Hand-over after the visit to the laboratory group

**Who and why.** They run automated labs laid out for people and want a wheeled humanoid robot with two arms and two hands. It has to fetch, carry and operate what staff now handle: bottles, racks, handles, instrument doors. We plan 100 a year.

**Size and mass**
- Upright height at most 1.7 m.
- Base at most 650 mm wide and 700 mm long.
- At most 125 kg, for their lifts and raised floors.

**Work**
- Each tool face must get at least 650 mm from its shoulder, and work from a low shelf at 500 mm up to one at 1.6 m, in front of the base.
- Payload is 3.5 kg at each tool face, on top of the hand, also at full stretch.
- The hands must come off for the customer's own tools, which fit ISO 9409-1-50-4-M6.

**Driving**
- 0.8 m/s along clear corridors.
- It must climb 1 in 8 ramps, and stand on them without power.

**Supply**
- 51.2 V nominal, to suit their chargers, and never above 60 V.
- 8 hours of work, and recharging in 5 hours at a dock.

**Surroundings**
- Indoors, dry, wiped down daily. No cable may hang outside, where it could catch glassware.
- People walk about freely. Driving forward, it must stop before it touches anyone. After an emergency stop the arms must not drop.

**Cost.** This is a premium product. Function comes before price, but tooling has to make sense at this volume.

**Making it.** The maker is an ordinary robot builder: machining, sheet-metal work, printing, electronics and assembly in house or nearby, with outside suppliers for castings, forgings, mouldings, extrusions, formed plastics, rubber, gears, coatings and circuit boards.

## Design

## What tips it and what twists it

Two loads rule this robot: a payload far ahead of a short base, and the moment of stretched arms on the joints. I aim at 100 kg. My estimate by link is 56 kg for the base, 26 kg for trunk and head and 14 kg for each arm, 110 kg in all, or 117 kg with both payloads.

## Four wheels on a short base

Drive wheels amidships with castors fore and aft would give more forward margin. At the 700 mm limit, castors could stand about 280 mm from the middle. At the foot of a 1 in 8 ramp, though, such a rigid base lifts its drive wheels by about 280 × sin 7.1° / 2 = 17 mm. Springs would cure that and let a tall robot rock.

I put the two drive wheels at the front and two castors 384 mm behind them. No wheel supports the robot ahead of the drive axle, so weight goes low and aft. The chassis is 8 mm steel plate, and the 14 kg battery lies flat, its middle 238 mm behind the axle.

The wheels are 170 mm hub motors. On the ramp each needs 117 × 9.81 × sin 7.1° × 0.085 / 2 = 6 N m. They are rated at 10 N m, and their parking brakes hold 9 N m.

Two fixed feet under the chassis catch a slow tip on a level floor. Rollers would slide more easily, but need forks and axles for something that should never touch. The feet stand 107 mm ahead of the axle and 18 mm off the floor; at the foot of a 1 in 8 ramp the floor rises 14 mm under them. They touch once the robot has tilted by 9.4°. The centre of mass, by estimate 620 mm above the axle and 60 mm behind it, has then come to 620 × sin 9.4° − 60 = 41 mm ahead of the axle, and the feet bear at 103 mm. From there a steady 117 × 9.81 × (0.103 − 0.041) / 1.26 = 56 N at the shoulders carries it over them, so a longer base or a stricter limit on poses has to be worked out, then tested.

## A trunk that folds

A telescopic column is simpler and keeps the shoulders further forward when low, but it can't move weight aft. A knee and a hip can: leaning the 340 mm thigh back by 20° carries everything above it back by 116 mm. The trunk therefore has knee, hip and waist.

Upright, the shoulders are at 448 + 340 + 128 + 345 = 1,261 mm. With the knee at 75° and the hip at 95° they come down to about 980 mm.

Knee and hip are driven on one side and carried on the other by a thin ball bearing round a hollow stub. Two 18 mm aluminium plates, joined by two ribs, form the thigh.

## Seventeen joints of one pattern

Planetary gears are cheaper, but 3 arc minutes of backlash gives 0.6 mm at a hand 732 mm away. I choose strain wave gears with frameless motors, in five sizes. Each joint has a spring-applied brake, encoders on motor and output, and its own driver board.

A rating is the lesser of what the gear bears and what the motor gives through it at 73% efficiency:

- **Knee and hip:** the motor gives 2.9 × 160 × 0.73 = 339 N m, the gear bears 316. With the trunk bowed and both loaded arms out I estimate 310 N m at the knee. The robot would tip before that, so the controller's limit on poses comes first. The brake holds 4 × 160 = 640 N m.
- **Waist:** 0.95 × 160 × 0.73 = 111 N m, rated 110.
- **Shoulders:** the motor gives 70 N m, the gear bears 64, with a peak of 105. A loaded arm held level asks about 75: the payload alone is 3.5 × 9.81 × 0.73 = 25 N m, the arm the rest.
- **Upper-arm roll and elbow:** rated 51 N m; the elbow needs about 34.
- **Last three axes:** rated 27 N m.

A larger shoulder joint would carry the load continuously, but thickens and loads the arm. This one allows only short moves at full stretch. An arm that stands still there rests on its brakes, which hold 1 × 120 = 120 N m at the shoulder.

## Arms that go round obstacles

Six axes reach any pose, but a seventh lets the elbow swing clear of a shelf while the hand stays put. Links of 293, 342.5 and 97 mm add up to 732 mm with the arm straight.

The links are hollow bends. Milling them from solid wastes metal and can't reach round the corner, and a die-casting tool doesn't pay at 200 of each kind a year. They are sand-cast in A356 on a core, with 3.5 mm walls, and milled only at their two mouths. Pedestal and hip housing are cast the same way, with 6.5 mm walls. Hubs, sleeves and feet are turned from 6061.

## Hands for handles

A two-jaw gripper is stronger and simpler, but handles and doors suit fingers. Each hand has three fingers of two knuckles and a thumb of three. Each of the nine axes has a worm gearmotor of 0.8 N m, built into a finger link or the thumb's mount. The links are milled aluminium with rubber pads.

At 111 mm from the root knuckle, three fingertips press with 3 × 0.8 / 0.111 = 22 N. A 3.5 kg object weighs 34 N, so it must hang within about 70 mm of the knuckles, with no reserve.

## Skins at a hundred a year

Injection tools for covers of this size don't pay. The large ones are vacuum-formed ABS, 2.5 or 3 mm thick, split so that each half leaves its tool. Small covers and cover brackets are printed in PA12, which needs no tooling and allows catches. Chassis, deck and sheet brackets are laser-cut.

## Power and cables inside

Sixteen iron-phosphate cells give 51.2 V and 30 Ah, or 1,536 Wh. Full charge is 16 × 3.65 = 58.4 V. A brake chopper must cut in between that and 60 V when the motors return energy.

The trunk harness climbs the pedestal, passes through the knee's stub, runs under the thigh's side cover and crosses the hip. In the arms, supply and bus are chained from board to board through tubes of 12 mm bore. The leads twist along the tube, so ±360° needs no slip rings, but each driver board must count its joint's turns.

Bought in are gears, motors, brakes, bearings, battery, computers, cameras, lidars, hub motors and castors.

## Stopping near people

Lidars and ultrasonic sensors at front and rear report straight to a safety controller. Full speed needs 800 mm free ahead. From 1 m/s, at 2 m/s² and with 0.1 s of delay, it stands in 0.25 + 0.10 = 0.35 m. After an emergency stop the joints slow under power for 0.4 s, then their brakes close.

These sensors don't see the base's sides, so a safety edge runs round the whole skirt. It is 6 mm thick, and from 0.04 m/s the base stops in 2.8 mm if edge and controller answer within 0.03 s, which is to be measured. Its far corners lie 465 mm from the middle of the drive axle, so it turns at no more than 0.04 / 0.465 = 0.086 rad/s, about 5° a second.

## Building it and getting back in

Joints are built and tested on the bench. The chassis takes its front feet, wheels, castors and electronics, then the deck with the pedestal. Knee, thigh, hip, torso and head follow, then each arm outward, its cables plugged before each link closes. The torso shells close next. The battery slides in from the rear, and the base covers go on last. It comes out again after removing the rear cover, rear lidar and two straps.

## Against the brief

- **Height:** met, 1,532 mm upright.
- **Base:** met, about 562 × 612 mm with the safety edges.
- **Mass:** met by estimate as drawn, 110 kg, though 10 kg over my own aim; to be weighed with the changes below.
- **Reach:** met, 732 mm.
- **Shelves:** met by geometry. Folded, the tool face reaches 500 mm height about 85 mm ahead of the base; upright, it reaches 1.6 m height about 350 mm ahead, or 220 mm with the thigh leant back 20° to balance both payloads. Balance in these poses is to be tested.
- **Payload:** met for holding still at full stretch, where the brakes hold 120 N m against 75. Missed for moving there continuously, where the shoulders are rated 64. Short moves are within their peak.
- **Tool face:** met, four M6 and a 6 mm pin on a 50 mm circle, round a 31.5 mm pilot.
- **Handling:** missed for 3.5 kg held beyond 70 mm from the knuckles, which must be stronger; doors and handles to be tested.
- **Speed:** met, 1 m/s, but only forward, in a balanced travel pose and on nearly level floor.
- **Ramp:** met on torque and brakes; grip to be tested. Nose up in the travel pose, the drive wheels carry about 21% of the weight and need a friction of 0.125 / 0.21 = 0.6, so a pose further forward has to be worked out.
- **51.2 V, under 60 V:** met on charge; returned energy to be tested.
- **Eight hours:** likely missed, to be tested. Standing ready takes about 170 W, or 9 hours; work must average under 192 W, leaving 22 W for all motion.
- **Recharge in 5 hours:** met by contacts and fuse, also when standing ready, if the buyer's charger gives more than the sum here, as charging slows near the end; its current is to be asked. The battery takes 30 / 5 = 6 A and the robot 170 / 51.2 = 3.3 A, 9.3 A in all. That comes close to the limit of 10 A contacts, so they are rated 20 A, behind a 15 A fuse. The dock must reach 9 mm in over the rear safety edge.
- **No loose cables:** met in trunk and arms. Missed at the hands, where flat leads loop in the open knuckles. The left camera's lead crosses its short gap in a rubber sleeve.
- **Wiping down:** to be tested at the seams.
- **Stopping ahead of people, arms held:** designed for at speed, to be tested. Missed within 150 mm, where it creeps on until its bumper touches. How fast and hard the arms may meet people has to be settled before release.
- **Cost:** not costed; parts and tooling have to be priced before release.

Weak spots remain. With both loaded arms stretched forward and the trunk upright, the centre of mass is by estimate only about 30 mm behind the drive axle. The controller's limit is 60 mm, so the thigh must lean back first. Even there, 117 × 9.81 × 0.06 / 1.26 = 55 N at the shoulders tips it onto its front feet, and hardly more, kept up, tips it over them. The base's sides feel only what touches them, so it must turn gently. A joint can't be moved by hand without power.

Six needs are missed or likely to be, and the model that follows doesn't have these changes yet. All six hold up its release, and so does the tipping test on the front feet:

1. A held switch that frees one joint's brake at a time without motor power, for anyone trapped, once its load is held up. The open contactor cuts off the joints' boards, so a 24 V supply past it has to be worked out, and whether a hand can then turn the gear.
2. Root knuckles doubled to 1.6 N m, and every knuckle holding without power until released by hand. A drive that does both has to be found and the fingers drawn round it; they may thicken.
3. The waist's gear on the shoulder motors: 0.8 × 160 × 0.73 = 93 N m, a quarter slower. Its flange measures 110 mm against 76 mm, so the shoulders thicken after all, and their castings have to be drawn anew.
4. A larger battery, sized by measured power. The battery fills its bay, so the base must grow within its limits; all six changes share the 15 kg to spare.
5. Sleeves over the knuckle leads. Their shape has to be worked out, so that they fold through 100° without being pinched.
6. Sensing that tells people from a table or dock, so that the base creeps into no one. It has yet to be found.

design.py (build123d, millimetres) builds the pieces and their assembly, and ends with product, the parts list, where each made piece names the folder of its shop programs. Its other words: bodies: what moves as one, the first standing still; joins: how the copies of a body hold; joints: a tree, each at 0 in the pose drawn; couples: gears, screws, belts and cables; rolls: how it runs on the floor; cables: drawn only; order: each copy with the way it comes from, and how far; show: about six seconds of the product at work; along: threaded on before the wire is fixed; yearly: how many are made in a year; spec: the ratings, loads, sizes and flows of such a product; drives: what moves each axis; tools: tool points with their payload. Part 1 of 5:

FILE: design.py
"""Wheeled dual-arm humanoid: base on two driven wheels and two castors, folding trunk, two seven-axis arms, two nine-axis hands."""

import functools
import math
from collections import defaultdict, namedtuple
from contextlib import contextmanager
from itertools import accumulate
from types import SimpleNamespace as Sizes

from build123d import *


# ---------------------------------------------------------------- axes
KNEE_Y, KNEE_Z = -9, 448
THIGH_LENGTH = 340
WAIST_Y, WAIST_Z = 33, 128  # top of the hip housing, from the hip axis
SHOULDER_X, SHOULDER_Y, SHOULDER_Z = 268, -40, 345  # where arm axes 1 and 2 meet, from the top of the hip housing
NECK_Y, NECK_TILT_Z = -37, 482
UPPER_ARM, ELBOW_OFFSET = 293, 52.5
FOREARM, FOREARM_OFFSET = 342.5, 77.5
WRIST_OFFSET, WRIST_LENGTH = 76, 97

# Each range is the joint's own; the controller also bars the poses in which links would meet or the robot would tip
KNEE_POSE, KNEE_RANGE = 8, (0, 75)  # backward
HIP_POSE, HIP_RANGE = 8, (-15, 100)  # forward
WAIST_RANGE, PAN_RANGE, TILT_RANGE = (-90, 90), (-90, 90), (-20, 45)
ARM_RANGES = [(-360, 360), (-118, 120), (-360, 360), (-11, 245), (-360, 360), (-97, 180), (-360, 360)]
ARM_POSES = {"right": (132, 83, 99, 59, 96, -20, -87), "left": (67, 85, 78, 243, 2, -47, 9)}
KNUCKLE_RANGE = (0, 100)
FINGER_POSES = {"right": (21, 2), "left": (4, 2)}
THUMB_POSES = {"right": (86, 65, 16), "left": (48, 58, 6)}

# ---------------------------------------------------------------- screws and fits
PITCH = {2: 0.4, 2.5: 0.45, 3: 0.5, 4: 0.7, 5: 0.8, 6: 1, 8: 1.25, 10: 1.5}
TAP_DRILL = {2: 1.6, 2.5: 2.05, 3: 2.5, 4: 3.3, 5: 4.2, 6: 5, 8: 6.8, 10: 8.5}
CLEARANCE = {2: 2.4, 2.5: 2.9, 3: 3.4, 4: 4.5, 5: 5.5, 6: 6.6, 8: 9, 10: 11}
CAP_HEAD = {2: 3.8, 2.5: 4.5, 3: 5.5, 4: 7, 5: 8.5, 6: 10, 8: 13, 10: 16}
COUNTERBORE = {3: 6.5, 4: 8, 5: 10, 6: 11, 8: 15}
SUNK_HEAD = 2.24  # a countersunk head, in diameters
TAPPING_D, TAPPING_PILOT, TAPPING_CLEAR = 2.9, 2.3, 3.4
SLIP, BOND, PRESS = 0.04, 0.05, 0.02  # on diameter: a pilot's play, a bonded seat's play, a press fit
RACE_SEAT, RACE_SHAFT = 0.01, 0.01  # a ball bearing's interference: M7 housing, k5 shaft
RACE_FLOAT, RACE_BOND = 0.01, 0.02  # the play of an outer ring that slides in its H7 seat, and of one that is bonded
LEAD_IN, EDGE_BREAK = 0.5, 0.3
PIN_LAND = 0.2  # a diamond pin's lands, in diameters
CATCH_W, CATCH_T, BARB = 16, 2, 0.8
GLUE_GAP = 0.2  # round a printed pane in its opening
SEAM = 0.5  # between covers, and between links that turn on each other

ON_FLOOR = (Align.CENTER, Align.CENTER, Align.MIN)
UNDER = (Align.CENTER, Align.CENTER, Align.MAX)
UP, DOWN = (0, 0, 1), (0, 0, -1)


# ================================================================ modelling helpers
# A hole from "at" along "way". kind: drill, ream or tap. mouth: (diameter, depth) of a counterbore; depth 0 is a countersink.
Bore = namedtuple("Bore", "at way d depth kind mouth through", defaults=("drill", None, True))


def circle_of(d, count, start=0.0, x=0.0, y=0.0):
    """Points on a bolt circle."""
    turns = [math.radians(start + 360 * k / count) for k in range(count)]
    return [(x + d / 2 * math.cos(a), y + d / 2 * math.sin(a)) for a in turns]


def corners(x, y, x0=0.0, y0=0.0):
    return [(x0 + i * x, y0 + j * y) for i in (-1, 1) for j in (-1, 1)]


def face_at(origin, normal, x_dir=None):
    """A face to drill from or to screw against: its z points out of the work."""
    return Plane(origin, x_dir or ((0, 1, 0) if abs(normal[0]) > 0.9 else (1, 0, 0)), normal)


def level(z, way=1):
    """The face at height z that looks up (1) or down (-1)."""
    return face_at((0, 0, z), (0, 0, way))


def underside(spots):
    """Spots as seen from below."""
    return [(x, -y) for x, y in spots]


def bores(face, spots, d, depth, kind="drill", mouth=None, through=True):
    return [Bore(face.from_local_coords((*p, 0)), -face.z_dir, d, depth, kind, mouth, through) for p in spots]


def clear(face, spots, thread, depth, sunk=None):
    """Through holes for screws. sunk: the depth of a counterbore, or 0 for a countersink."""
    mouth = None if sunk is None else (COUNTERBORE[thread], sunk) if sunk else (SUNK_HEAD * thread + 0.1, 0)
    return bores(face, spots, CLEARANCE[thread], depth, mouth=mouth)


def tapped(face, spots, thread, depth, through=False):
    return bores(face, spots, thread, depth, "tap", through=through)


def radial(d, z, count, start=0.0):
    """Faces round a cylinder on the z axis, for radial screws."""
    return [Plane((x, y, z), UP, (x, y, 0)) for x, y in circle_of(d, count, start)]


def drill(holes):
    """Cuts the holes from the part in hand. A blind thread's core hole goes three pitches further."""
    tools = []
    for hole in holes:
        section = [(hole.d / 2, -0.5), (hole.d / 2, hole.depth)]
        if hole.mouth:
            wide, deep = hole.mouth[0] / 2, hole.mouth[1]
            section[:1] = [(wide, -0.5), (wide, deep), (hole.d / 2, deep)] if deep else [(wide + 0.5, -0.5), (hole.d / 2, wide - hole.d / 2)]
        if hole.kind == "tap" and not hole.through:
            section += [(TAP_DRILL[hole.d] / 2, hole.depth + extra) for extra in (0, 3 * PITCH[hole.d])]
        tool = Solid.revolve(half_section([(0, -0.5), *section, (0, section[-1][1])]), 360, Axis.Z)
        tools.append(tool.moved(Plane(hole.at, z_dir=hole.way).location))
    add(tools, mode=Mode.SUBTRACT)


def chamfered(points):
    """The corners of a closed outline, with each (r, z, chamfer) broken by that much."""
    out = []
    for k, p in enumerate(points):
        if len(p) == 2:
            out.append(p)
            continue
        for q in (points[k - 1], points[(k + 1) % len(points)]):
            share = p[2] / math.dist(p[:2], q[:2])
            out.append((p[0] + (q[0] - p[0]) * share, p[1] + (q[1] - p[1]) * share))
    return out


def half_section(points):
    """The face that is revolved about z: (r, z) corners, or (r, z, chamfer)."""
    return Face(Wire.make_polygon([(r, 0, z) for r, z in chamfered(points)]))


def on(face, section):
    """A half section revolved about a face's normal."""
    return Solid.revolve(section, 360, Axis.Z).moved(face.location)


def recess(d, depth, face):
    """A round seat with its lead-in."""
    return on(face, half_section([(0, 0), (0, -depth), (d / 2, -depth), (d / 2, -LEAD_IN), (d / 2 + LEAD_IN, 0)]))


def ring_section(bore, outside, z0, z1):
    return half_section([(bore / 2, z0), (outside / 2, z0), (outside / 2, z1), (bore / 2, z1)])


def outline(points, at=Plane.XY):
    """A flat face through (x, y) corners, or (x, y, radius) where a corner is rounded."""
    legs = []
    for k, p in enumerate(points):
        here, before, after = (Vector(*q[:2]) for q in (p, points[k - 1], points[(k + 1) % len(points)]))
        if len(p) == 2 or not p[2]:
            legs.append((here, None, here))
            continue
        u, v = (before - here).normalized(), (after - here).normalized()
        half = math.radians(u.get_angle(v)) / 2
        reach = p[2] / math.tan(half)
        legs.append((here + u * reach, here + (u + v).normalized() * (p[2] / math.sin(half) - p[2]), here + v * reach))
    edges = []
    for (start, middle, end), following in zip(legs, legs[1:] + legs[:1]):
        if middle is not None:
            edges.append(Edge.make_three_point_arc(start, middle, end))
        if (following[0] - end).length > 1e-6:
            edges.append(Edge.make_line(end, following[0]))
    face = Face(Wire(edges))
    return at * (face if face.normal_at().Z > 0 else -face)


def rectangle(x0, x1, y0, y1, radius=0.0, at=Plane.XY):
    return outline([(x0, y0, radius), (x1, y0, radius), (x1, y1, radius), (x0, y1, radius)], at)


def stadium(length, radius, at=Plane.XY):
    """Two half circles, at x = 0 and x = length, and the strip between."""
    ends = [Edge.make_three_point_arc((x, -way * radius), (x + way * radius, 0), (x, way * radius)) for x, way in ((length, 1), (0, -1))]
    return at * Face(Wire([ends[0], Edge.make_line(ends[0] @ 1, ends[1] @ 0), ends[1], Edge.make_line(ends[1] @ 1, ends[0] @ 0)]))


def disc(d, at=Plane.XY, x=0.0, y=0.0):
    return at * Face(Wire.make_circle(d / 2, Plane((x, y, 0))))


def hexagon(flats, at=Plane.XY):
    return outline(circle_of(flats / math.cos(math.pi / 6), 6), at)


def both_sides(points):
    """An outline from its right half."""
    return [*points, *((-p[0], *p[1:]) for p in reversed(points) if p[0])]


def block(x0, x1, y0, y1, z0, z1):
    return Solid.make_box(x1 - x0, y1 - y0, z1 - z0, Plane((x0, y0, z0)))


def rod(d, start, way, length):
    return Solid.make_cylinder(d / 2, length, Plane(start, z_dir=way))


def prism(face, way):
    return Solid.extrude(face, way)


def even(rows, count, gauge):
    """count rows at even steps on curves through the given ones that never overshoot; gauge measures the step between two rows."""
    steps = [gauge(a, b) for a, b in zip(rows, rows[1:])]
    rates = [[(v - u) / h for u, v in zip(a, b)] for a, b, h in zip(rows, rows[1:], steps)]
    slopes = [rates[0], *([2 * p * q / (p + q) if p * q > 0 else 0 for p, q in zip(a, b)] for a, b in zip(rates, rates[1:])), rates[-1]]
    out = []
    for i in range(count):
        s, k = i * sum(steps) / (count - 1), 0
        while k < len(steps) - 1 and s > steps[k]:
            s, k = s - steps[k], k + 1
        t, h = s / steps[k], steps[k]
        weights = (1 + 2 * t) * (1 - t) ** 2, t * (1 - t) ** 2 * h, t * t * (3 - 2 * t), t * t * (t - 1) * h
        out.append([sum(w * v for w, v in zip(weights, column)) for column in zip(rows[k], slopes[k], rows[k + 1], slopes[k + 1])])
    return out


def inset(curve, wall):
    """An open curve of (u, v) points, moved to its left by wall."""
    out = []
    for k, (u, v) in enumerate(curve):
        a, b = curve[max(k - 1, 0)], curve[min(k + 1, len(curve) - 1)]
        out.append((u - wall * (b[1] - a[1]) / math.dist(a, b), v + wall * (b[0] - a[0]) / math.dist(a, b)))
    return out


def loop(points):
    """A closed smooth curve through the points."""
    return Wire([Edge.make_spline([Vector(p) for p in points], periodic=True, parameters=[float(k) for k in range(len(points) + 1)])])


def oval(fullness, count=24):
    """Points round a unit oval: fullness 2 is a circle, 4 a cushion."""
    turns = [2 * math.pi * k / count for k in range(count)]
    sizes = [(abs(math.cos(a)) ** fullness + abs(math.sin(a)) ** fullness) ** (-1 / fullness) for a in turns]
    return [(r * math.cos(a), r * math.sin(a)) for r, a in zip(sizes, turns)]


def upright_rows(rows, wall, count):
    """Even rows (z, half width, front y, back y, fullness), moved in by wall."""
    rows = even(rows, count, lambda a, b: math.hypot(b[0] - a[0], max(abs(v - u) for u, v in zip(a[1:4], b[1:4]))))
    if not wall:
        return rows
    sides = [inset([(way * r[k], r[0]) for r in rows], wall) for k, way in ((1, 1), (2, -1), (3, 1))]
    return [[(s[1] + f[1] + b[1]) / 3, s[0], -f[0], b[0], r[4]] for r, s, f, b in zip(rows, *sides)]


def upright(rows, wall=0.0, count=30):
    """A smooth body through level ovals; with wall, the room inside it."""
    return Solid.make_loft([loop([(half * u, (y0 + y1) / 2 + (y1 - y0) / 2 * v, z) for u, v in oval(n, 32)]) for z, half, y0, y1, n in upright_rows(rows, wall, count)])


def catch(x, y, way, z, depth, width=CATCH_W, ramp=0.0, thick=CATCH_T):
    """A springy hook under z at (x, y), whose barb points toward way times +y and holds depth further down. With a ramp it lets go when pulled."""
    tip = -depth - ramp
    section = [(0, 0.5), (0, -depth), (BARB, tip), (BARB, tip - 0.6), (-0.3, tip - 3), (-thick, tip - 3), (-thick, 0.5)]
    return prism(outline([(y + way * u, z + v) for u, v in section], Plane.YZ.offset(x - width / 2)), (width, 0, 0))


# A strip of sheet: its middle line in the x-z plane, bent at each corner, from y0 to y1.
Strip = namedtuple("Strip", "path thickness radius y0 y1")


def strip_section(strip):
    """The bent strip's edge, as a face at y0."""
    path, half = [Vector(*p) for p in strip.path], strip.thickness / 2
    ways = [(b - a).normalized() for a, b in zip(path, path[1:])]
    sides = []
    for side in (1, -1):
        points = []
        for p, u, v in zip(path, ways[:1] + ways, ways + ways[-1:]):
            corner = p + Vector(-(u + v).Y, (u + v).X) * (side * half / (1 + u.dot(v)))
            turn = u.cross(v).Z * side
            points.append((corner.X, corner.Y, 0 if abs(turn) < 1e-9 else strip.radius + strip.thickness * (turn < 0)))
        sides += points[::side]
    return outline(sides, Plane.XZ.offset(-strip.y0))


def folded(strip, holes):
    with BuildPart() as sheet:
        extrude(strip_section(strip), strip.y1 - strip.y0, dir=(0, 1, 0))
        drill(holes)
    return sheet.part


def turned(section, holes=()):
    with BuildPart() as piece:
        revolve(half_section(section), Axis.Z)
        if holes:
            drill(holes)
    return piece.part


def plate(face, thickness, holes):
    with BuildPart() as piece:
        extrude(face, thickness, dir=UP)
        drill(holes)
    return piece.part


def make_ring(bore, outside, height):
    with BuildPart() as ring:
        revolve(ring_section(bore, outside, 0, height), Axis.Z)
    return ring.part


# ================================================================ standard parts
def make_screw(standard, d, length):
    """The origin is under the head, or on top of a countersunk one or a set screw."""
    r, tip = d / 2, 0.12 * d
    head = {
        "ISO4762": lambda: [(r, 0), (CAP_HEAD[d] / 2, 0), (CAP_HEAD[d] / 2, d, 0.08 * d), (0, d)],
        "ISO10642": lambda: [(r, r - SUNK_HEAD * r), (SUNK_HEAD * r, 0), (0, 0)],
        "ISO7380": lambda: [(r, 0), (0.95 * d, 0), (0.95 * d, 0.1 * d), (0.75 * d, 0.38 * d), (r, 0.55 * d), (0, 0.55 * d)],
        "ISO4026": lambda: [(r, 0), (0, 0)],
        "TAPPING": lambda: [(r, 0), (0.95 * d, 0), (0.95 * d, 0.83 * d, 0.3 * d), (0, 0.83 * d)],
    }[standard]()
    with BuildPart() as screw:
        revolve(half_section([(0, -length), (r, -length, 0.3 * d if standard == "TAPPING" else tip), *head]), Axis.Z)
        with BuildSketch(Plane.XY.offset(head[-1][1])):
            RegularPolygon((0.26 if standard == "ISO4026" else 0.4) * d, 6)
        extrude(amount=-0.4 * d, mode=Mode.SUBTRACT)
    return screw.part


def make_dowel(d, length):
    return turned([(0, 0), (d / 2, 0, 0.1 * d), (d / 2, length, 0.1 * d), (0, length)])


def make_diamond_pin(d, length, shank):
    """Its head is relieved to two lands, at +y and -y, so that it gives along x"""
    r, head, land = d / 2, (d - SLIP) / 2, PIN_LAND * d / 2
    rim = math.sqrt(head**2 - land**2)
    with BuildPart() as pin:
        revolve(half_section([(0, 0), (r, 0, 0.1 * d), (r, shank), (head, shank), (head, length, 0.1 * d), (0, length)]), Axis.Z)
        with BuildSketch(Plane.XY.offset(shank)):
            Circle(d)
            add(outline(both_sides([(land, -r), (land, -rim), (0.3 * d, 0), (land, rim), (land, r)])), mode=Mode.SUBTRACT)
        extrude(amount=length - shank, mode=Mode.SUBTRACT)
    return pin.part


def make_bearing_ring(bearing, outer):
    bore, outside, width = bearing
    race, row, play = bore / 2 + 0.16 * (outside - bore), 0.3 * width, 0.05 * outer
    land, groove = race + 0.3 * outer, race + 0.7 + play
    way = [(land, 0), (land, row - play), (groove, row - play), (groove, width - row + play), (land, width - row + play), (land, width)]
    return turned([*way, *(((outside if outer else bore) / 2, z) for z in (width, 0))])


def make_shaft_seal(bore, outside, width):
    """Its lip points up, toward the grease."""
    r, lip = outside / 2 + 0.05, bore / 2 - 0.1
    return turned([(lip + 0.5, 0), (r, 0, 0.3), (r, width), (r - 0.8, width), (r - 0.8, 0.8), (lip + 1.3, 0.8), (lip + 1.3, width - 0.3), (lip + 0.7, width - 0.3), (lip, width - 1), (lip + 0.5, 1.2)])


SPRING_T, SPRING_FITTED, SPRING_FREE = 0.3, 0.6, 0.85


def make_bearing_spring(bearing):
    """A disc spring at its free height; its outer edge bears on the bearing's outer ring."""
    inner, outer = bearing[0] / 2 + 0.7, bearing[1] / 2 - 0.15
    return turned([(inner, 0), (outer, SPRING_FREE - SPRING_T), (outer, SPRING_FREE), (inner, SPRING_T)])


# ================================================================ servo joints
# z = 0 is the output face; reducer, shield, motor, brake, encoders and driver follow toward -z.
MOTOR_50 = Sizes(name="50 x 14, bore 26, 0.42 N m, 48 V 3.5 A", od=50, stack=14, length=22, air=35, bore=26, rim=1.6, grams=(113, 49))
MOTOR_50_LONG = Sizes(name="50 x 26, bore 26, 0.8 N m, 48 V 6.7 A", od=50, stack=26, length=33, air=35, bore=26, rim=1.6, grams=(190, 82))
MOTOR_70 = Sizes(name="70 x 13, bore 40, 0.95 N m, 48 V 4.2 A", od=70, stack=13, length=21, air=51, bore=40, rim=2, grams=(230, 87))
MOTOR_85 = Sizes(name="85 x 26, bore 51, 2.9 N m, 48 V 7 A", od=85, stack=26, length=35, air=63, bore=51, rim=2.2, grams=(505, 212))
AIR_GAP, MAGNET_OVERHANG = 0.6, 1

# Motor, bearings, seals, brake, encoders and driver. Drives of one frame share all but motor and shaft.
# wave: the wave generator's width; ring: the encoder rings' outside; track: where their chips lie, midway between two magnet tracks 3.6 apart;
# encoder: the chip for the outer track's poles, which are 1.28 wide in the arms and 1.5 in the trunk; amps: the fuse of the supply chain.
ARM_DRIVE = Sizes(name="Arm", frame="Arm", motor=MOTOR_50_LONG, body=54, bearing=(20, 27, 4), bearing_name="6704", seal=(20, 26, 4), shaft_bore=15, tube=14, tube_seal=(14, 20, 3), wave=10,
                  brake=(50, 12), brake_nm=1, brake_watts=6, brake_grams=120, pcd=43, screw=(2.5, 30), spacer=6, board=53, ring=30, track=11.25, encoder="iC-MU", amps=10)
WRIST_DRIVE = Sizes(**vars(ARM_DRIVE) | {"name": "Wrist", "motor": MOTOR_50})
WAIST_DRIVE = Sizes(name="Waist", frame="Waist", motor=MOTOR_70, body=74, bearing=(25, 37, 7), bearing_name="6805", seal=(25, 32, 4), shaft_bore=20, tube=18, tube_seal=(18, 24, 3), wave=12,
                    brake=(70, 14), brake_nm=1.5, brake_watts=10, brake_grams=280, pcd=61, screw=(3, 30), spacer=8, board=72, ring=34.5, track=13.5, encoder="iC-MU150", amps=15)
TRUNK_DRIVE = Sizes(**vars(WAIST_DRIVE) | dict(name="Trunk", frame="Trunk", motor=MOTOR_85, body=92, wave=15, brake=(88, 16), brake_nm=4, brake_watts=18, brake_grams=540, pcd=76, spacer=6, board=88))

# Joints round high-torque strain wave units: sizes 17 and 40 of the slim series, 25 of the hat type with its large bearing. Sizes 17 long and 20 are the catalogue's
# full-length cup sets (circular splines of 60 and 70), built up by their maker without the stock unit's mounting flange (79 and 93), which would not enter the barrels.
# rated and peak: the lesser of what the gear bears (as average and as repeated peak) and what the motor gives through it, at 73%, on its 10 A driver.
# front: output face to flange; grip: the flange; foot: the motor housing's flange; cup and cup_depth: the flexspline; pilot: the shield's rim.
SIZE_17 = Sizes(name="Size 17", gear="Size 17", series="slim cup", drive=WRIST_DRIVE, ratio=100, rated=27, peak=37, speed=180, flange=66, nose=53, output=44, cup=43, cup_depth=11, pilot=53, front=16, grip=10, foot=4,
                mount=(60, 8, 3), mount_length=20, out=(36, 8, 4), dowel=3, grams=(270, 150, 50))
SIZE_17_LONG = Sizes(**vars(SIZE_17) | dict(name="Size 17 long", series="full-length cup, flangeless", drive=ARM_DRIVE, rated=51, peak=70, cup_depth=24, front=23, grip=18, mount_length=30, grams=(365, 195, 50)))
SIZE_20 = Sizes(name="Size 20", gear="Size 20", series="full-length cup, flangeless", drive=ARM_DRIVE, ratio=120, rated=64, peak=105, speed=180, flange=76, nose=62, output=52, cup=51, cup_depth=26, pilot=60, front=24, grip=18, foot=4,
                mount=(69, 12, 3), mount_length=30, out=(40, 8, 5), dowel=3, grams=(480, 270, 70))
SIZE_25 = Sizes(name="Size 25", gear="Size 25", series="hat, 258 N m tilting", drive=WAIST_DRIVE, ratio=160, rated=110, peak=220, speed=60, flange=110, nose=94, output=85, cup=64, cup_depth=13, pilot=76, front=16, grip=20, foot=6,
                mount=(102, 8, 4), mount_length=35, out=(62, 8, 5), dowel=4, grams=(720, 460, 130))
SIZE_40 = Sizes(name="Size 40", gear="Size 40", series="slim cup", drive=TRUNK_DRIVE, ratio=160, rated=316, peak=453, speed=30, flange=126, nose=104, output=92, cup=102, cup_depth=16, pilot=106, front=19, grip=32, foot=6,
                mount=(115, 8, 6), mount_length=50, out=(72, 8, 8), dowel=6, grams=(1400, 1450, 780))
SHIELD_PILOT, SHIELD_HUB, OUTPUT_PILOT, BRAKE_PILOT = 2, 5.5, 2, 1
BOARD_T, LEAD_HOLE, BRAKE_VOLTS, HARNESS_SECTOR = 1.6, 5, 24, 210
MAGNET_RING, MAGNET_T, ENCODER_GAP, RING_SCREW = 4, 1, 1.3, (2, 5)  # from the board to a ring: a chip of 0.9 and an air gap of 0.4
TUBE_WALL, TUBE_STOP, TAIL_FLAT = 1, 1.5, 1
ANCHOR_SLEEVE, ANCHOR_BOSS, ANCHOR_TOP, ANCHOR_EYE, CAMERA_ASIDE = 5, 7, 10, 3.6, 3.1


def stack(drive):
    """Heights within a drive, from the reducer's back face."""
    motor, width = drive.motor, drive.bearing[2]
    z = Sizes(seal=width + 1 - SHIELD_HUB, stack_top=-SHIELD_HUB - 1 - MAGNET_OVERHANG)
    z.shield = z.seal + drive.seal[2]
    z.wave = z.shield + 1
    z.tube_seal = z.wave + drive.wave - drive.tube_seal[2]
    z.stack_bottom = z.stack_top - motor.stack
    z.floor = z.stack_bottom - (motor.length - motor.stack) / 2 - 1
    z.bearing = z.floor - width
    z.back = z.bearing - 2
    z.brake = z.back - drive.brake[1]
    z.board = z.brake - drive.spacer  # its face toward the motor
    z.shaft_end = z.board + ENCODER_GAP + MAGNET_T
    z.tube_end = z.board - BOARD_T - ENCODER_GAP - MAGNET_RING
    return z


def reducer_back(size):
    return -size.front - size.grip


def seat(size):
    """How far the link's seat lies behind the output face."""
    return size.front + size.grip + size.foot


def mount_spots(size):
    return circle_of(*size.mount[:2], 180 / size.mount[1])


def mount_dowel(size):
    """It goes through the motor housing's flange, and reaches two diameters into the reducer and into the seat."""
    return [(size.mount[0] / 2, 0)]


def output_spots(size):
    return circle_of(*size.out[:2], 180 / size.out[1])


def output_dowel(size):
    return [(size.out[0] / 2, 0)]


def lead_way(drive):
    """Where the motor's leads pass the housing's floor and the brake."""
    return (-drive.pcd / 2, 0)


def cup_floor(size):
    return reducer_back(size) + stack(size.drive).wave + size.cup_depth


def cup_step(size):
    """Where the flexspline ends and the output bearing begins."""
    return cup_floor(size) + 2


def make_reducer_housing(size):
    """Circular spline and the output bearing's outer ring."""
    back, race, cup = reducer_back(size), size.output / 2 + 0.3, size.cup / 2 + 0.3
    shield, step = back + stack(size.drive).shield, cup_step(size) + math.copysign(0.3, cup - race)
    section = [(size.pilot / 2, back, 0.3), (size.flange / 2, back), (size.flange / 2, -size.front, 0.2), (size.nose / 2, -size.front), (size.nose / 2, -OUTPUT_PILOT - 1, LEAD_IN),
               (race, -OUTPUT_PILOT - 1), (race, step), (cup, step), (cup, shield), (size.pilot / 2, shield)]
    return turned(section, clear(level(-size.front), mount_spots(size), size.mount[2], size.grip) + bores(level(back, -1), mount_dowel(size), size.dowel, 2 * size.dowel, through=False))


def reducer_output_holes(size):
    depth = min(2 * size.out[2], -cup_floor(size) - 3)
    return tapped(level(0), output_spots(size), size.out[2], depth) + bores(level(0), output_dowel(size), size.dowel, 1.5 * size.dowel, through=False)


def make_reducer_output(size):
    """Flexspline on the output bearing's inner ring, with the seat of the cable tube."""
    z, tube, r, cup = stack(size.drive), size.drive.tube / 2, size.output / 2, size.cup / 2
    rim, floor = reducer_back(size) + z.wave, cup_floor(size)
    section = [(tube - TUBE_WALL, 0, LEAD_IN), (r, 0, LEAD_IN), (r, cup_step(size)), (cup, cup_step(size)), (cup, rim), (cup - 1, rim), (cup - 1, floor), (tube, floor, 0.3), (tube, -TUBE_STOP), (tube - TUBE_WALL, -TUBE_STOP)]
    return turned(section, reducer_output_holes(size))


def shaft_nose(drive):
    return drive.bearing[0] - 2


def make_wave_generator(size):
    """Its front takes the seal that runs on the cable tube."""
    drive, z, back = size.drive, stack(size.drive), reducer_back(size)
    bore, seal, r, top = shaft_nose(drive) / 2, drive.tube_seal[1] / 2, size.cup / 2 - 1.2, z.wave + drive.wave
    return turned([(x, back + height) for x, height in ((bore, z.wave), (r, z.wave), (r, top), (seal, top), (seal, z.tube_seal), (bore, z.tube_seal))])


def shield_section(size):
    """It centres reducer and motor on each other, and shuts the gear's grease in: by the shaft seal in its front, and by flange sealant round its rim.
    The front bearing lies against its lip, which takes the wave generator's pull."""
    drive, z = size.drive, stack(size.drive)
    rim, race, seal = (size.pilot - SLIP) / 2, (drive.bearing[1] + RACE_BOND) / 2, drive.seal[1] / 2
    return [(seal, z.shield, 0.3), (rim, z.shield, LEAD_IN), (rim, -SHIELD_PILOT, 0.3), (race + 3, -SHIELD_PILOT), (race + 3, -SHIELD_HUB, LEAD_IN), (race, -SHIELD_HUB, 0.3), (race, z.seal - 1), (seal - 1, z.seal - 1), (seal - 1, z.seal), (seal, z.seal)]


def make_shield(size):
    return turned(shield_section(size))


def motor_housing_section(size):
    """From the reducer's back face: the shield's seat, the stator's, the rear bearing's with room for its spring, and the brake's pilot."""
    drive, z = size.drive, stack(size.drive)
    stator, body, race, lip = (drive.motor.od + BOND) / 2, (drive.body - SLIP) / 2, (drive.bearing[1] + RACE_FLOAT) / 2, drive.bearing[0] / 2 + 0.4
    brake, rim = (drive.brake[0] + SLIP) / 2, z.back - BRAKE_PILOT
    return [(size.pilot / 2, 0, 0.3), (size.flange / 2, 0, 0.3), (size.flange / 2, -size.foot, 0.3), (body, -size.foot), (body, rim, LEAD_IN), (brake, rim, 0.3), (brake, z.back), (lip, z.back),
            (lip, z.bearing - SPRING_FITTED), (race, z.bearing - SPRING_FITTED), (race, z.floor, LEAD_IN), (stator - drive.motor.rim + 0.5, z.floor), (stator - drive.motor.rim + 0.5, z.stack_bottom), (stator, z.stack_bottom), (stator, -SHIELD_PILOT, LEAD_IN), (size.pilot / 2, -SHIELD_PILOT)]


def motor_housing_holes(size):
    drive, z = size.drive, stack(size.drive)
    back, flange = level(z.back, -1), clear(level(0), mount_spots(size), size.mount[2], size.foot) + bores(level(0), mount_dowel(size), size.dowel, size.foot, "ream")
    return flange + tapped(back, circle_of(drive.pcd, 3), drive.screw[0], z.floor - z.back, True) + bores(back, [lead_way(drive)], LEAD_HOLE, z.floor - z.back)


def make_motor_housing(size):
    return turned(motor_housing_section(size), motor_housing_holes(size))


def seat_holes(size, face, through=0):
    """What a joint is screwed and dowelled to. through: the seat's thickness, if the holes pass it; else the threads go two pitches past the screws."""
    threads = tapped(face, mount_spots(size), size.mount[2], through or size.mount_length - size.grip - size.foot + 2 * PITCH[size.mount[2]], bool(through))
    return threads + bores(face, mount_dowel(size), size.dowel, through or 2 * size.dowel + 1, "ream", through=bool(through))


def make_stator(drive):
    motor, z = drive.motor, stack(drive)
    coil, outer, inner = (motor.length - motor.stack) / 2, motor.od / 2 - motor.rim, motor.air / 2 + 1.3
    top, bottom = z.stack_top, z.stack_bottom
    return turned([(motor.air / 2, top), (inner, top), (inner, top + coil, 1), (outer, top + coil, 1), (outer, top), (motor.od / 2, top), (motor.od / 2, bottom), (outer, bottom), (outer, bottom - coil, 1), (inner, bottom - coil, 1), (inner, bottom), (motor.air / 2, bottom)])


def make_rotor(drive):
    z = stack(drive)
    with BuildPart() as rotor:
        revolve(ring_section(drive.motor.bore, drive.motor.air - 2 * AIR_GAP, z.stack_bottom - MAGNET_OVERHANG, z.stack_top + MAGNET_OVERHANG), Axis.Z)
    return rotor.part


def rotor_shaft_section(drive, stock=0.0):
    """Wave generator and both bearings are pressed against its shoulders, the rotor is bonded against its collar. stock: left on the seats that are ground."""
    z, bore, journal = stack(drive), drive.shaft_bore / 2, drive.bearing[0] / 2
    nose, race, tail, shoulder = (shaft_nose(drive) + PRESS) / 2 + stock, journal + RACE_SHAFT / 2 + stock, journal - BOND / 2, journal + 1
    rotor, top, collar, tip = (drive.motor.bore - BOND) / 2, z.stack_top + MAGNET_OVERHANG, z.stack_bottom - MAGNET_OVERHANG, z.tube_seal - 0.5
    return [(bore, tip, 0.3), (nose, tip, LEAD_IN + stock), (nose, z.wave), (race, z.wave, 0.4 + stock), (race, -SHIELD_HUB), (shoulder, -SHIELD_HUB), (shoulder, top), (rotor, top, LEAD_IN), (rotor, collar), (rotor + 1, collar),
            (rotor + 1, collar - 2), (shoulder, collar - 2), (shoulder, z.floor), (race, z.floor), (race, z.bearing - 0.5), (tail, z.bearing - 1), (tail, z.shaft_end, 0.3), (bore, z.shaft_end, 0.3)]


def tail_flats(drive):
    """How far the two flats that drive the brake disc lie from the axis, and where they end."""
    return drive.bearing[0] / 2 - TAIL_FLAT, stack(drive).back - 0.5


def make_rotor_shaft(drive):
    flat, end = tail_flats(drive)
    with BuildPart() as shaft:
        revolve(half_section(rotor_shaft_section(drive)), Axis.Z)
        extrude([rectangle(*sorted((way * flat, way * 2 * flat)), -flat, flat, at=Plane.XY.offset(end)) for way in (-1, 1)], stack(drive).shaft_end - end, mode=Mode.SUBTRACT)
    return shaft.part


def make_brake_body(drive):
    """Friction plate, sprung armature and coil; z = 0 lies on the motor housing's back."""
    r, thick, bore, lining = drive.brake[0] / 2, drive.brake[1], drive.bearing[0] / 2 + 0.5, drive.pcd / 2 - 4
    with BuildPart() as body:
        revolve(half_section([(bore, 0), (r, 0, 0.2), (r, -thick, LEAD_IN), (bore, -thick), (bore, -5.2), (lining, -5.2), (lining, -1.8), (bore, -1.8)]), Axis.Z)
        drill(clear(level(0), circle_of(drive.pcd, 3), drive.screw[0], thick))
        add(block(-r, LEAD_HOLE / 2 - drive.pcd / 2, -LEAD_HOLE / 2, LEAD_HOLE / 2, -thick, 0), mode=Mode.SUBTRACT)
    return body.part


def make_brake_disc(drive):
    """It floats along the flats of the rotor shaft."""
    across = 2 * tail_flats(drive)[0] + SLIP
    with BuildSketch(Plane.XY.offset(-5)) as face:
        Circle(drive.pcd / 2 - 4.5)
        add(disc(drive.bearing[0]) & rectangle(-across / 2, across / 2, -across, across), mode=Mode.SUBTRACT)
    with BuildPart() as friction:
        extrude(face.sketch, 3)
    return friction.part


def ring_screw_face(drive):
    return radial(drive.ring, (MAGNET_RING + MAGNET_T) / 2, 1)[0]


def encoder_ring_holes(drive, bore):
    return tapped(ring_screw_face(drive), [(0, 0)], RING_SCREW[0], (drive.ring - bore) / 2 + 0.2, True)


def make_encoder_ring(drive, bore):
    """A steel hub with a set screw. The thin magnet on its face z = 0 has two tracks of 31 and 32 pole pairs, whose field is gone 2 mm above it.
    On the rotor the magnet reaches in over the shaft's end, which it stops on: the inner track is smaller than the shaft."""
    eye = [(drive.shaft_bore / 2, MAGNET_T), (drive.shaft_bore / 2, 0)] if bore > drive.shaft_bore else [(bore / 2, 0)]
    return turned([(bore / 2, MAGNET_T), *eye, (drive.ring / 2, 0), (drive.ring / 2, MAGNET_RING, 0.2), (bore / 2, MAGNET_RING, 0.2)], encoder_ring_holes(drive, bore))


def driver_board_holes(drive):
    return bores(level(BOARD_T), circle_of(drive.pcd, 3), drive.screw[0] + 0.2, BOARD_T) + bores(level(BOARD_T), [(0, 0)], drive.tube + 1, BOARD_T)


def make_driver_board(drive):
    with BuildPart() as board:
        extrude(disc(drive.board), BOARD_T)
        extrude(stadium(10, LEAD_HOLE / 2, Plane((*lead_way(drive), 0), (-1, 0, 0), UP)), BOARD_T, mode=Mode.SUBTRACT)
        drill(driver_board_holes(drive))
    return board.part


def driver_sockets(drive):
    """Radius and angle of each socket on the board's outer face. At knee and hip they stand to both sides of the harness, which crosses the board at HARNESS_SECTOR."""
    r = drive.ring / 2 + 5
    if drive is TRUNK_DRIVE:
        return {"motor": (r - 0.7, 60), "brake": (r, 15), "bus in": (r, HARNESS_SECTOR + 110), "bus out": (r, HARNESS_SECTOR - 110), "supply in": (r, HARNESS_SECTOR + 78), "supply out": (r, HARNESS_SECTOR - 78)}
    return {"motor": (r - 0.7, 60), "brake": (r + 2, 97), "bus in": (r, 200), "bus out": (r, 222), "supply in": (r - 0.5, 277), "supply out": (r + 1.2, 323)}


def anchor_legs(drive):
    """Where the lead anchor stands on the board."""
    inner = drive.ring / 2 + 0.8
    return [Rot(0, 0, angle) * (rectangle(inner, drive.pcd / 2, -1.8, 1.8) + disc(ANCHOR_BOSS, x=drive.pcd / 2)) for angle in (0, 120, 240)]


def make_lead_anchor(drive):
    """The board's screws bear on metal sleeves that are bonded in its feet, so that brake and board are clamped through no plastic.
    A tie draws its slit eye shut on the leads, so that they twist in the tube and not in their plugs."""
    inner, roof, eye = drive.ring / 2 + 0.8, ENCODER_GAP + MAGNET_RING + 0.8, Plane((0, 0, 0), (0, 1, 0), UP)
    leg = outline([(0, roof), (inner, roof), (inner, 0), (inner + 2.5, 0), (inner + 2.5, roof + 2, 2), (0, roof + 2)], Plane.XZ)
    with BuildPart() as anchor:
        extrude(anchor_legs(drive), ANCHOR_SLEEVE - 0.5, dir=UP)
        extrude([Rot(0, 0, angle) * leg for angle in (0, 120, 240)], 1.8, both=True)
        extrude(stadium(CAMERA_ASIDE, ANCHOR_EYE, eye.offset(roof)), ANCHOR_TOP - roof)
        extrude(stadium(CAMERA_ASIDE, ANCHOR_EYE / 2, eye), ANCHOR_TOP, mode=Mode.SUBTRACT)
        extrude(Rot(0, 0, -60) * rectangle(0, 2 * ANCHOR_EYE, -0.9, 0.9), ANCHOR_TOP, mode=Mode.SUBTRACT)
        drill(bores(level(ANCHOR_SLEEVE), circle_of(drive.pcd, 3), 2 * drive.screw[0] + GLUE_GAP, ANCHOR_SLEEVE))
    return anchor.part


def tube_length(size):
    return -TUBE_STOP - reducer_back(size) - stack(size.drive).tube_end


def cable_tube_section(size):
    """Ground, and pressed into the output up to its stop. It carries the output's encoder ring, and keeps the cables off the rotor shaft; an XT30 plug passes its bore."""
    bore, r, length = size.drive.tube / 2 - TUBE_WALL, (size.drive.tube + PRESS) / 2, tube_length(size)
    return [(bore, 0, 0.35), (r, 0, 0.3), (r, length, 0.3), (bore, length, 0.35)]


def make_cable_tube(size):
    return turned(cable_tube_section(size))


# ================================================================ arms
# An elbow casting lies on its parting, z = 0: the barrel with the next joint runs along +x, the leg toward the shoulder along -y.
# Its rows pair a point of the inner outline with one of the outer: (x, y inner, x, y outer, half height).
CAST_WALL, CAST_STOCK = 3.5, 2
SEAT_RING, LEG_FLANGE, LEG_BORE, LEG_SPIGOT = 12, 10, 40, 3
SLEEVE_WALL, NOSE_GAP, NOSE_ROOM = 2.25, 1, 12.25
BAND_WIDTH, BAND_T, BAND_STRETCH, RADIAL_SCREWS = 11, 1.5, 1.8, 6
HUB_FLOOR, LEG_LIP, LIP_WIDTH, LEG_DOWEL = 5, 5, 9, 4
HUB_SLIP = 0.08  # a hub's play on the joint's output: it takes up the scatter in the place of the dowel

# A hub's rim reaches from skirt behind the joint's output to top before it. screws: from the casting's mouth to its radial screws.
Hub = namedtuple("Hub", "size d thread skirt top screws")
SHOULDER_HUB, ROLL_HUB = Hub(SIZE_20, 82, 4, 20, 8, 9), Hub(SIZE_17, 68, 3, 12, 6, 6)

# A bridge joins a joint's output to the leg of the next elbow. Heights are along the joint's axis; turn is where that elbow's barrel points, mark where the sleeve's zero mark lies.
# sunk: how far the output lies within it; top: its height over the spine that stiffens it.
UPPER_BRIDGE = Sizes(name="Upper arm", size=SIZE_20, d=86, length=103, seam=35, inner=78, outer=105, edge=17, leg_pcd=62, turn=0, mark=180, sunk=7, top=20)
FOREARM_STEP = 98  # from the elbow axis to the forearm's leg, along the forearm
FORE_BRIDGE = Sizes(name="Forearm", size=SIZE_17_LONG, d=78, length=math.hypot(FOREARM_OFFSET, FOREARM_STEP), seam=13, inner=68, outer=96, edge=17, leg_pcd=56, turn=-math.degrees(math.atan2(FOREARM_OFFSET, FOREARM_STEP)), mark=-90, sunk=8, top=21)
WRIST_BRIDGE = Sizes(name="Wrist", size=SIZE_17, d=72, length=WRIST_OFFSET, seam=8, inner=39, outer=60, edge=13, leg_pcd=52, turn=90, mark=180, sunk=-1, top=10)
BRIDGE_FLOOR = 9  # under the heads of the output's screws
BRIDGE_T, BRIDGE_BOSS, BRIDGE_WAY, COVER_WALL, LEG_SCREWS, CATCH_REBATE = 10, 5, 22, 2.5, 6, 4
UPPER_ROLL_SEAM, FORE_ROLL_SEAM = 205, 160  # from the shoulder, and from the elbow
ARM_ROOT = 126  # from the middle of the chest to the shoulder casting
WRIST_DIMPLE = 34  # the shallow round recess in the wrist's cover
MARK_W, MARK_DEPTH, SLEEVE_MARK_Z, SHOULDER_MARK = 2, 0.6, -22, 34  # the notches by which the joints' zeros are set
TOOL_SEAT = 50  # from the wrist's leg to the tool flange's skirt


def bridge_seat(bridge):
    return bridge.inner + bridge.sunk - seat(bridge.size)


def roll_seat(end, size):
    """The seat of a roll joint, in a barrel that ends there."""
    return end + SEAM + ROLL_HUB.skirt - seat(size)


SHOULDER_ELBOW = Sizes(
    rows=[(46, -146, -46, -146, 46), (46, -104, -46, -104, 46), (42, -88, -47, -88, 45), (27, -63, -50, -58, 42), (21.5, -52, -53, -30, 41), (21.5, -47, -54, 0, 41.5), (23.5, -44.3, -43, 31, 42.5), (26.5, -43.2, -13, 43, 43), (31, -43, 16, 43, 43), (37, -43, 37, 43, 43), (43, -43, 43, 43, 43)],
    d=86, end=bridge_seat(UPPER_BRIDGE), seat=bridge_seat(UPPER_BRIDGE), seam=UPPER_BRIDGE.seam, size=SIZE_20, leg=SHOULDER_X - ARM_ROOT, leg_d=92, hub=SHOULDER_HUB, band=False, radial_length=12)
UPPER_ELBOW = Sizes(
    rows=[(43, -82, -43, -82, 43), (43, -58, -43, -58, 43), (43, -50, -43.5, -35, 43), (43.6, -46, -45, -6, 43), (45, -43.5, -34, 30, 43), (48, -42.3, -3, 42, 42.5), (53, -42, 30, 42, 42), (62, -42, 62, 42, 42), (106, -42, 106, 42, 42)],
    d=84, end=UPPER_ROLL_SEAM - UPPER_BRIDGE.length, seat=roll_seat(UPPER_ROLL_SEAM - UPPER_BRIDGE.length, SIZE_17_LONG), seam=None, size=SIZE_17_LONG, leg=UPPER_BRIDGE.inner, leg_d=86, bridge=UPPER_BRIDGE)
FORE_ELBOW = Sizes(
    rows=[(39, -72, -39, -72, 39), (39, -54, -39, -54, 39), (39, -46, -39, -32, 39), (39.6, -42.5, -40, -4, 39), (41, -40.5, -31, 29, 39.5), (44, -39.3, -2, 39, 39), (48, -39, 28, 39, 39), (55, -39, 55, 39, 39), (66, -39, 66, 39, 39)],
    d=78, end=FORE_ROLL_SEAM - FOREARM_STEP, seat=roll_seat(FORE_ROLL_SEAM - FOREARM_STEP, SIZE_17), seam=None, size=SIZE_17, leg=FORE_BRIDGE.inner, leg_d=78, bridge=FORE_BRIDGE)
WRIST_FORK = Sizes(
    rows=[(39, -186, -39, -186, 39), (39, -146, -39, -146, 39), (36, -132, -39, -135, 38.5), (14, -120, -39, -124, 35), (-15, -112, -43, -114, 29), (-36, -95, -55, -101, 25), (-47, -71, -67, -75, 24), (-50, -51, -71, -48, 26), (-49.5, -42, -72, -20, 31),
          (-47, -38, -71, 14, 35), (-44, -36.4, -62, 33, 36), (-39, -36, -42, 36, 36), (-25, -36, -25, 36, 36), (12, -36, 12, 36, 36)],
    d=72, end=bridge_seat(WRIST_BRIDGE), seat=bridge_seat(WRIST_BRIDGE), seam=None, size=SIZE_17, leg=FOREARM - FORE_ROLL_SEAM - SEAM, leg_d=78, hub=ROLL_HUB, band=True, radial_length=10)
WRIST_ELBOW = Sizes(
    rows=[(36, -44, -36, -44, 36), (36, -40.5, -36, -31, 36), (36.3, -38.6, -36.5, -6, 36), (37.3, -37.3, -28, 27, 36.5), (39, -36.3, -2, 36, 36), (42, -36, 26, 36, 36), (47, -36, 47, 36, 36), (54, -36, 54, 36, 36)],
    d=72, end=TOOL_SEAT, seat=TOOL_SEAT, seam=None, size=SIZE_17, leg=WRIST_BRIDGE.inner, leg_d=72, bridge=WRIST_BRIDGE)

# The offset link is parted square to the elbow axis, z. Rows: (y, x0, x1, z0, z1), widest at z = 0.
OFFSET_LINK = Sizes(
    rows=[(-92, -94.5, -10.5, -42, 42), (-76, -94.5, -10.5, -42, 42), (-61, -91, -2, -45, 33), (-42, -77, 11, -50, 19.5), (-22, -58, 20, -53, 12), (4, -31, 24, -54, 10.5)],
    d=78, dome=23, end=bridge_seat(FORE_BRIDGE), seat=bridge_seat(FORE_BRIDGE), seam=FORE_BRIDGE.seam, size=SIZE_17_LONG, leg=UPPER_ARM - UPPER_ROLL_SEAM - SEAM, leg_d=84, hub=ROLL_HUB, band=True, radial_length=12)

def arch(start, end, height):
    """Half an oval that stands square on the parting."""
    points, rise = [(start + end + (start - end) * u) / 2 + Vector(0, 0, v * height) for u, v in oval(2, 16)[:9]], Vector(0, 0, height * math.pi / 8)
    return Edge.make_spline(points, [rise, -rise], parameters=[float(k) for k in range(9)], scale=False)


@functools.cache
def elbow_body(rows, wall=0.0):
    """The smooth body through an elbow's rows; with wall, the room inside it."""
    rows = even(rows, 2 * len(rows) + 8, lambda a, b: math.dist(a[:2], b[:2]) + math.dist(a[2:4], b[2:4]))
    inner, outer = inset([r[:2] for r in rows], wall), inset([r[2:4] for r in rows], -wall)
    arches = [Wire([arch(Vector(a), Vector(b), row[4] - wall)]) for a, b, row in zip(inner, outer, rows)]
    upper = Shell.make_loft(arches).faces()[0]
    ends = [Face(Wire([*end.edges(), *end.mirror(Plane.XY).edges()])) for end in (arches[0], arches[-1])]
    return Solid(Shell([upper, upper.mirror(Plane.XY), *ends])).fix()


@functools.cache
def offset_link_body(wall=0.0):
    link, r = OFFSET_LINK, OFFSET_LINK.d / 2 - wall
    rows, sections = even(link.rows, 14, lambda a, b: b[0] - a[0]), []
    for k, (y, *sides) in enumerate(rows):
        before, after = rows[max(k - 1, 0)], rows[min(k + 1, len(rows) - 1)]
        x0, x1, z0, z1 = (side + way * wall * math.hypot(1.1, (b - a) / (after[0] - before[0])) for side, way, a, b in zip(sides, (1, -1, 1, -1), before[1:], after[1:]))
        sections.append(Wire([arch(Vector(x0, y), Vector(x1, y), z0), arch(Vector(x1, y), Vector(x0, y), z1)]))
    top, tip, draft = link.end + 4, r - 0.5, math.tan(math.radians(1))
    barrel = outline([(0, top), (r - top * draft, top), (r, 0), (tip - 0.7, -link.dome - r, r - 3), (0, -link.dome - r)], Plane.XZ)
    return Solid.revolve(barrel, 360, Axis.Z).fuse(Solid.make_loft(sections))


def link_body(link, wall=0.0):
    return offset_link_body(wall) if link is OFFSET_LINK else elbow_body(tuple(link.rows), wall)


def barrel_face(link):
    """At the barrel's origin, looking out of its mouth."""
    return Plane.XY if link is OFFSET_LINK else Plane.YZ


def joint_face(link):
    """The joint's seat, turned so that the plugs of its board stand toward the leg, where the casting has most room."""
    return Plane(barrel_face(link).offset(link.seat).location * Rot(0, 0, 240 if link is OFFSET_LINK else 180))


def leg_face(link):
    """At the leg's mouth, looking out of it."""
    return Plane((-ELBOW_OFFSET * (link is OFFSET_LINK), -link.leg, 0), (1, 0, 0), (0, -1, 0))


def leg_bore(link):
    """Diameter and depth of the bore in the leg."""
    return (link.hub.d, link.hub.skirt + link.hub.top) if hasattr(link, "hub") else (LEG_BORE, LEG_FLANGE)


def link_rings(link):
    """What the core leaves standing in the room: the joint's seat and the leg's flange, each with stock in its bore."""
    (bore, depth), body = leg_bore(link), link.size.drive.body
    low = min(link.seat - SEAT_RING, link.seam - 4 if link.seam else link.seat)
    seat_ring = [(body / 2 - CAST_STOCK, link.seat + CAST_STOCK), (link.d / 2 - 1.8, link.seat + CAST_STOCK), (link.d / 2 - 1.8, low - 4), (link.d / 2 - 6, low - 4), (body / 2 - CAST_STOCK, link.seat - SEAT_RING)]
    if link.end == link.seat:
        seat_ring[:2] = [(r, link.end + 6) for r, _ in seat_ring[:2]]
    flange = [(bore / 2 - CAST_STOCK, 6), (link.leg_d / 2 - 1.8, 6), (link.leg_d / 2 - 1.8, -depth - 1), (bore / 2 - CAST_STOCK, 1 - depth)]
    if hasattr(link, "hub"):  # the lip that the hub stops on
        flange[2:] = [(link.leg_d / 2 - 1.8, -depth - LEG_LIP - 1), (bore / 2 - LIP_WIDTH, -depth - LEG_LIP), (bore / 2 - LIP_WIDTH, CAST_STOCK - depth), (bore / 2 - CAST_STOCK, CAST_STOCK - depth)]
    if link is OFFSET_LINK:  # it backs the step round the nose, where the leg joins
        wide = nose_d(link) / 2 + NOSE_ROOM
        seat_ring[1:3] = [(wide + 3, link.seat + CAST_STOCK), (wide + 3, link.seam), (wide, link.seam - 4), (link.d / 2 - 1.8, low - 4)]
    return [on(barrel_face(link), half_section(seat_ring)), on(leg_face(link), half_section(flange))]


@functools.cache
def link_room(key):
    link = LINKS[key]
    return link_body(link, CAST_WALL).cut(*link_rings(link))


def nose_d(link):
    return link.d - 2 * (SLEEVE_WALL + NOSE_GAP)


def link_cuts(link):
    """What is milled from the casting at its two mouths."""
    (bore, depth), body, wide = leg_bore(link), link.size.drive.body, nose_d(link) / 2 + NOSE_ROOM
    barrel = [(0, link.seat - SEAT_RING - 5), (body / 2, link.seat - SEAT_RING - 5), (body / 2, link.seat, LEAD_IN)]
    if link.end > link.seat:  # the joint lies sunk in the barrel
        barrel += [(link.size.flange / 2 + 0.5, link.seat), (link.size.flange / 2 + 0.5, link.end)]
    if link.seam:  # a nose that reaches into the next link's sleeve
        barrel += [(nose_d(link) / 2, link.end), (nose_d(link) / 2, link.seam), (wide, link.seam)]
    else:
        barrel += [(wide, link.end)]
    leg, wide_leg = [(0, -depth), (bore / 2, -depth), (bore / 2, 0, LEAD_IN)], link.leg_d / 2 + 6
    leg += [(link.leg_d / 2 - BAND_T, 0), (link.leg_d / 2 - BAND_T, -BAND_WIDTH), (wide_leg, -BAND_WIDTH)] if getattr(link, "band", False) else [(wide_leg, 0)]
    return [on(barrel_face(link), half_section([*barrel, (wide, link.end + 8), (0, link.end + 8)])), on(leg_face(link), half_section([*leg, (wide_leg, 8), (0, 8)]))]


def leg_screw_faces(link):
    d = link.leg_d - 2 * BAND_T * link.band
    return [Plane(leg_face(link).location * face.location) for face in radial(d, -link.hub.screws, RADIAL_SCREWS, 30)]


def link_holes(link):
    holes, mouth = seat_holes(link.size, joint_face(link)), leg_face(link)
    if hasattr(link, "hub"):
        holes += bores(mouth.offset(-leg_bore(link)[1]), hub_dowel(link.hub), link.hub.thread, LEG_LIP + 1, "ream")
        return holes + [hole for face in leg_screw_faces(link) for hole in clear(face, [(0, 0)], link.hub.thread, (link.leg_d - link.hub.d) / 2 + 0.5, 0)]
    return holes + tapped(mouth, circle_of(link.bridge.leg_pcd, LEG_SCREWS, 30), 4, LEG_FLANGE + 1, True) + bores(mouth, [(link.bridge.leg_pcd / 2, 0)], LEG_DOWEL, LEG_FLANGE + 1, "ream")


def link_marks(link):
    """The zero marks that are cast in."""
    if link is UPPER_ELBOW:
        return [zero_mark(barrel_face(link).location * radial(link.d, link.seat - 10, 1, -30)[0].location)]
    if not hasattr(link, "hub"):
        return []
    depth, angle = (BAND_WIDTH + 2, -30) if link.band else (SHOULDER_MARK, 210)
    return [zero_mark(leg_face(link).location * radial(link.leg_d, -depth, 1, angle)[0].location)]


def make_link(key):
    link = LINKS[key]
    with BuildPart() as casting:
        add(link_body(link))
        add(link_room(key), mode=Mode.SUBTRACT)
        add(link_cuts(link) + link_marks(link), mode=Mode.SUBTRACT)
        drill(link_holes(link))
    return casting.part


LINKS = {"Shoulder elbow": SHOULDER_ELBOW, "Upper arm elbow": UPPER_ELBOW, "Offset link": OFFSET_LINK, "Forearm elbow": FORE_ELBOW, "Wrist fork": WRIST_FORK, "Wrist elbow": WRIST_ELBOW}


def nose_room(size):
    """The bore of a hub or bridge that reaches over the reducer's nose."""
    return size.nose + 1


def hub_section(hub):
    """z = 0 lies on the joint's output; the next link slides over its rim as far as its lip"""
    r, pilot, skirt, well = (hub.d - SLIP) / 2, (hub.size.output + HUB_SLIP) / 2, nose_room(hub.size) / 2, (hub.size.out[0] + CAP_HEAD[hub.size.out[2]]) / 2 + 1
    return [(BRIDGE_WAY / 2, 0), (pilot, 0), (pilot, -OUTPUT_PILOT, 0.3), (skirt, -OUTPUT_PILOT), (skirt, -hub.skirt, 0.3), (r, -hub.skirt, 0.3), (r, hub.top, LEAD_IN), (well, hub.top), (well, HUB_FLOOR), (BRIDGE_WAY / 2, HUB_FLOOR, 1)]


def hub_dowel(hub):
    """It clocks the next link and takes its torque."""
    return [((hub.d + nose_room(hub.size)) / 4, 0)]


def hub_holes(hub):
    floor, wall = level(HUB_FLOOR), (hub.d - nose_room(hub.size)) / 2
    holes = clear(floor, output_spots(hub.size), hub.size.out[2], HUB_FLOOR) + bores(floor, output_dowel(hub.size), hub.size.dowel, HUB_FLOOR, "ream")
    holes += bores(level(hub.top), hub_dowel(hub), hub.thread, hub.top + hub.skirt, "ream")
    return holes + [hole for face in radial(hub.d, hub.screws - hub.skirt, RADIAL_SCREWS, 30) for hole in tapped(face, [(0, 0)], hub.thread, wall + 0.2, True)]


def make_hub(hub):
    return turned(hub_section(hub), hub_holes(hub))


def bridge_outline(bridge, at=Plane.XY):
    return stadium(bridge.length, bridge.d / 2 - COVER_WALL - 0.3, at)


def leg_spots(bridge):
    return circle_of(bridge.leg_pcd, LEG_SCREWS, 30 + bridge.turn, bridge.length)


def leg_dowel(bridge):
    return circle_of(bridge.leg_pcd, 1, bridge.turn, bridge.length)


def bridge_spine(bridge):
    """It stays clear of the catches and of the leg's outer screws."""
    return stadium(bridge.length, bridge.leg_pcd / 2 - 4.5)


def catch_line(bridge):
    return bridge.d / 2 - 10


def catch_slots(bridge, rebate):
    """The slots for the cover's catches, or the rebates under them."""
    edge, x = catch_line(bridge) + 0.1, bridge.length / 2
    return [rectangle(x - CATCH_W / 2 - 2.5, x + CATCH_W / 2 + 2.5, *sorted((way * (edge - 4.5), way * (edge + 1.5 * rebate))), 2.2) for way in (-1, 1)]


def bridge_holes(bridge):
    top, size, floor = level(bridge.top), bridge.size, bridge.top - bridge.sunk
    holes = clear(top, output_spots(size), size.out[2], floor, floor - BRIDGE_FLOOR) + bores(top, output_dowel(size), size.dowel, floor, "ream")
    return holes + clear(top, leg_spots(bridge), 4, bridge.top, bridge.top - BRIDGE_T or None) + bores(level(BRIDGE_T), leg_dowel(bridge), LEG_DOWEL, BRIDGE_T, "ream")


def bridge_boss(bridge):
    return bridge.d - 2 * COVER_WALL - 1


def make_bridge(bridge):
    """z = 0 is its face toward the links"""
    with BuildPart() as piece:
        extrude(bridge_outline(bridge), BRIDGE_T)
        extrude(bridge_spine(bridge), bridge.top)
        extrude(disc(bridge_boss(bridge) - BOND), -BRIDGE_BOSS)
        extrude(disc(LEG_BORE - SLIP, x=bridge.length), -LEG_SPIGOT)
        extrude(disc(nose_room(bridge.size), Plane.XY.offset(-BRIDGE_BOSS)), BRIDGE_BOSS + bridge.sunk - OUTPUT_PILOT, mode=Mode.SUBTRACT)
        add(recess(bridge.size.output + SLIP, OUTPUT_PILOT, level(bridge.sunk - OUTPUT_PILOT, -1)), mode=Mode.SUBTRACT)
        with Locations((0, 0, 0), (bridge.length, 0, 0)):
            Hole(BRIDGE_WAY / 2)
        extrude(catch_slots(bridge, False), BRIDGE_T, mode=Mode.SUBTRACT)
        extrude(catch_slots(bridge, True), CATCH_REBATE, mode=Mode.SUBTRACT)
        drill(bridge_holes(bridge))
    return piece.part


def sleeve_section(bridge):
    """Bonded on the bridge's boss, it covers the reducer as far as the joint's seam."""
    r, low, boss = bridge.d / 2, bridge.seam + SEAM - bridge.inner, bridge_boss(bridge) / 2
    return [(boss, 0, 0.3), (r, 0), (r, low, 0.3), (r - SLEEVE_WALL, low), (r - SLEEVE_WALL, -BRIDGE_BOSS - 1), (boss, -BRIDGE_BOSS)]


def zero_mark(face):
    """A notch across a barrel; face touches the barrel, with its x along the axis."""
    return face * block(-MARK_W / 2, MARK_W / 2, -10, 10, -MARK_DEPTH, 2)


def make_sleeve(bridge):
    with BuildPart() as sleeve:
        revolve(half_section(sleeve_section(bridge)), Axis.Z)
        add(zero_mark(radial(bridge.d, SLEEVE_MARK_Z, 1)[0]), mode=Mode.SUBTRACT)
    return sleeve.part


def make_bridge_cover(bridge):
    height, r = bridge.outer - bridge.inner, bridge.d / 2
    with BuildPart() as room:
        extrude(stadium(bridge.length, r - COVER_WALL), height - COVER_WALL)
        fillet(room.edges().group_by(Axis.Z)[-1], bridge.edge - COVER_WALL)
        roof = height - COVER_WALL
        add([catch(bridge.length / 2, way * catch_line(bridge), way, roof, roof - CATCH_REBATE + 0.05, thick=round(max(CATCH_T, roof / 10), 1)) for way in (-1, 1)], mode=Mode.SUBTRACT)
        add([block(x - 1, x + 1, *sorted((way * (r - 7), way * r)), BRIDGE_T, roof) for x in (bridge.length / 2 + end * (CATCH_W / 2 + 5) for end in (-1, 1)) for way in (-1, 1)], mode=Mode.SUBTRACT)
    with BuildPart() as cover:
        extrude(stadium(bridge.length, r, Plane.XY.offset(0.1)), height - 0.1)
        fillet(cover.edges().group_by(Axis.Z)[-1], bridge.edge)
        add(room.part, mode=Mode.SUBTRACT)
        if bridge is WRIST_BRIDGE:
            add(recess(WRIST_DIMPLE, MARK_DEPTH, level(height)), mode=Mode.SUBTRACT)
    return cover.part


# Tool face to ISO 9409-1-50-4-M6: outside 63, pilot 31.5 H7, four M6 and a 6 H7 pin hole on a circle of 50.
TOOL_D, TOOL_PILOT, TOOL_PCD, TOOL_PIN = 63, 31.5, 50, 6
TOOL_HEIGHT = WRIST_LENGTH - TOOL_SEAT - seat(SIZE_17)
TOOL_FLOOR = 7
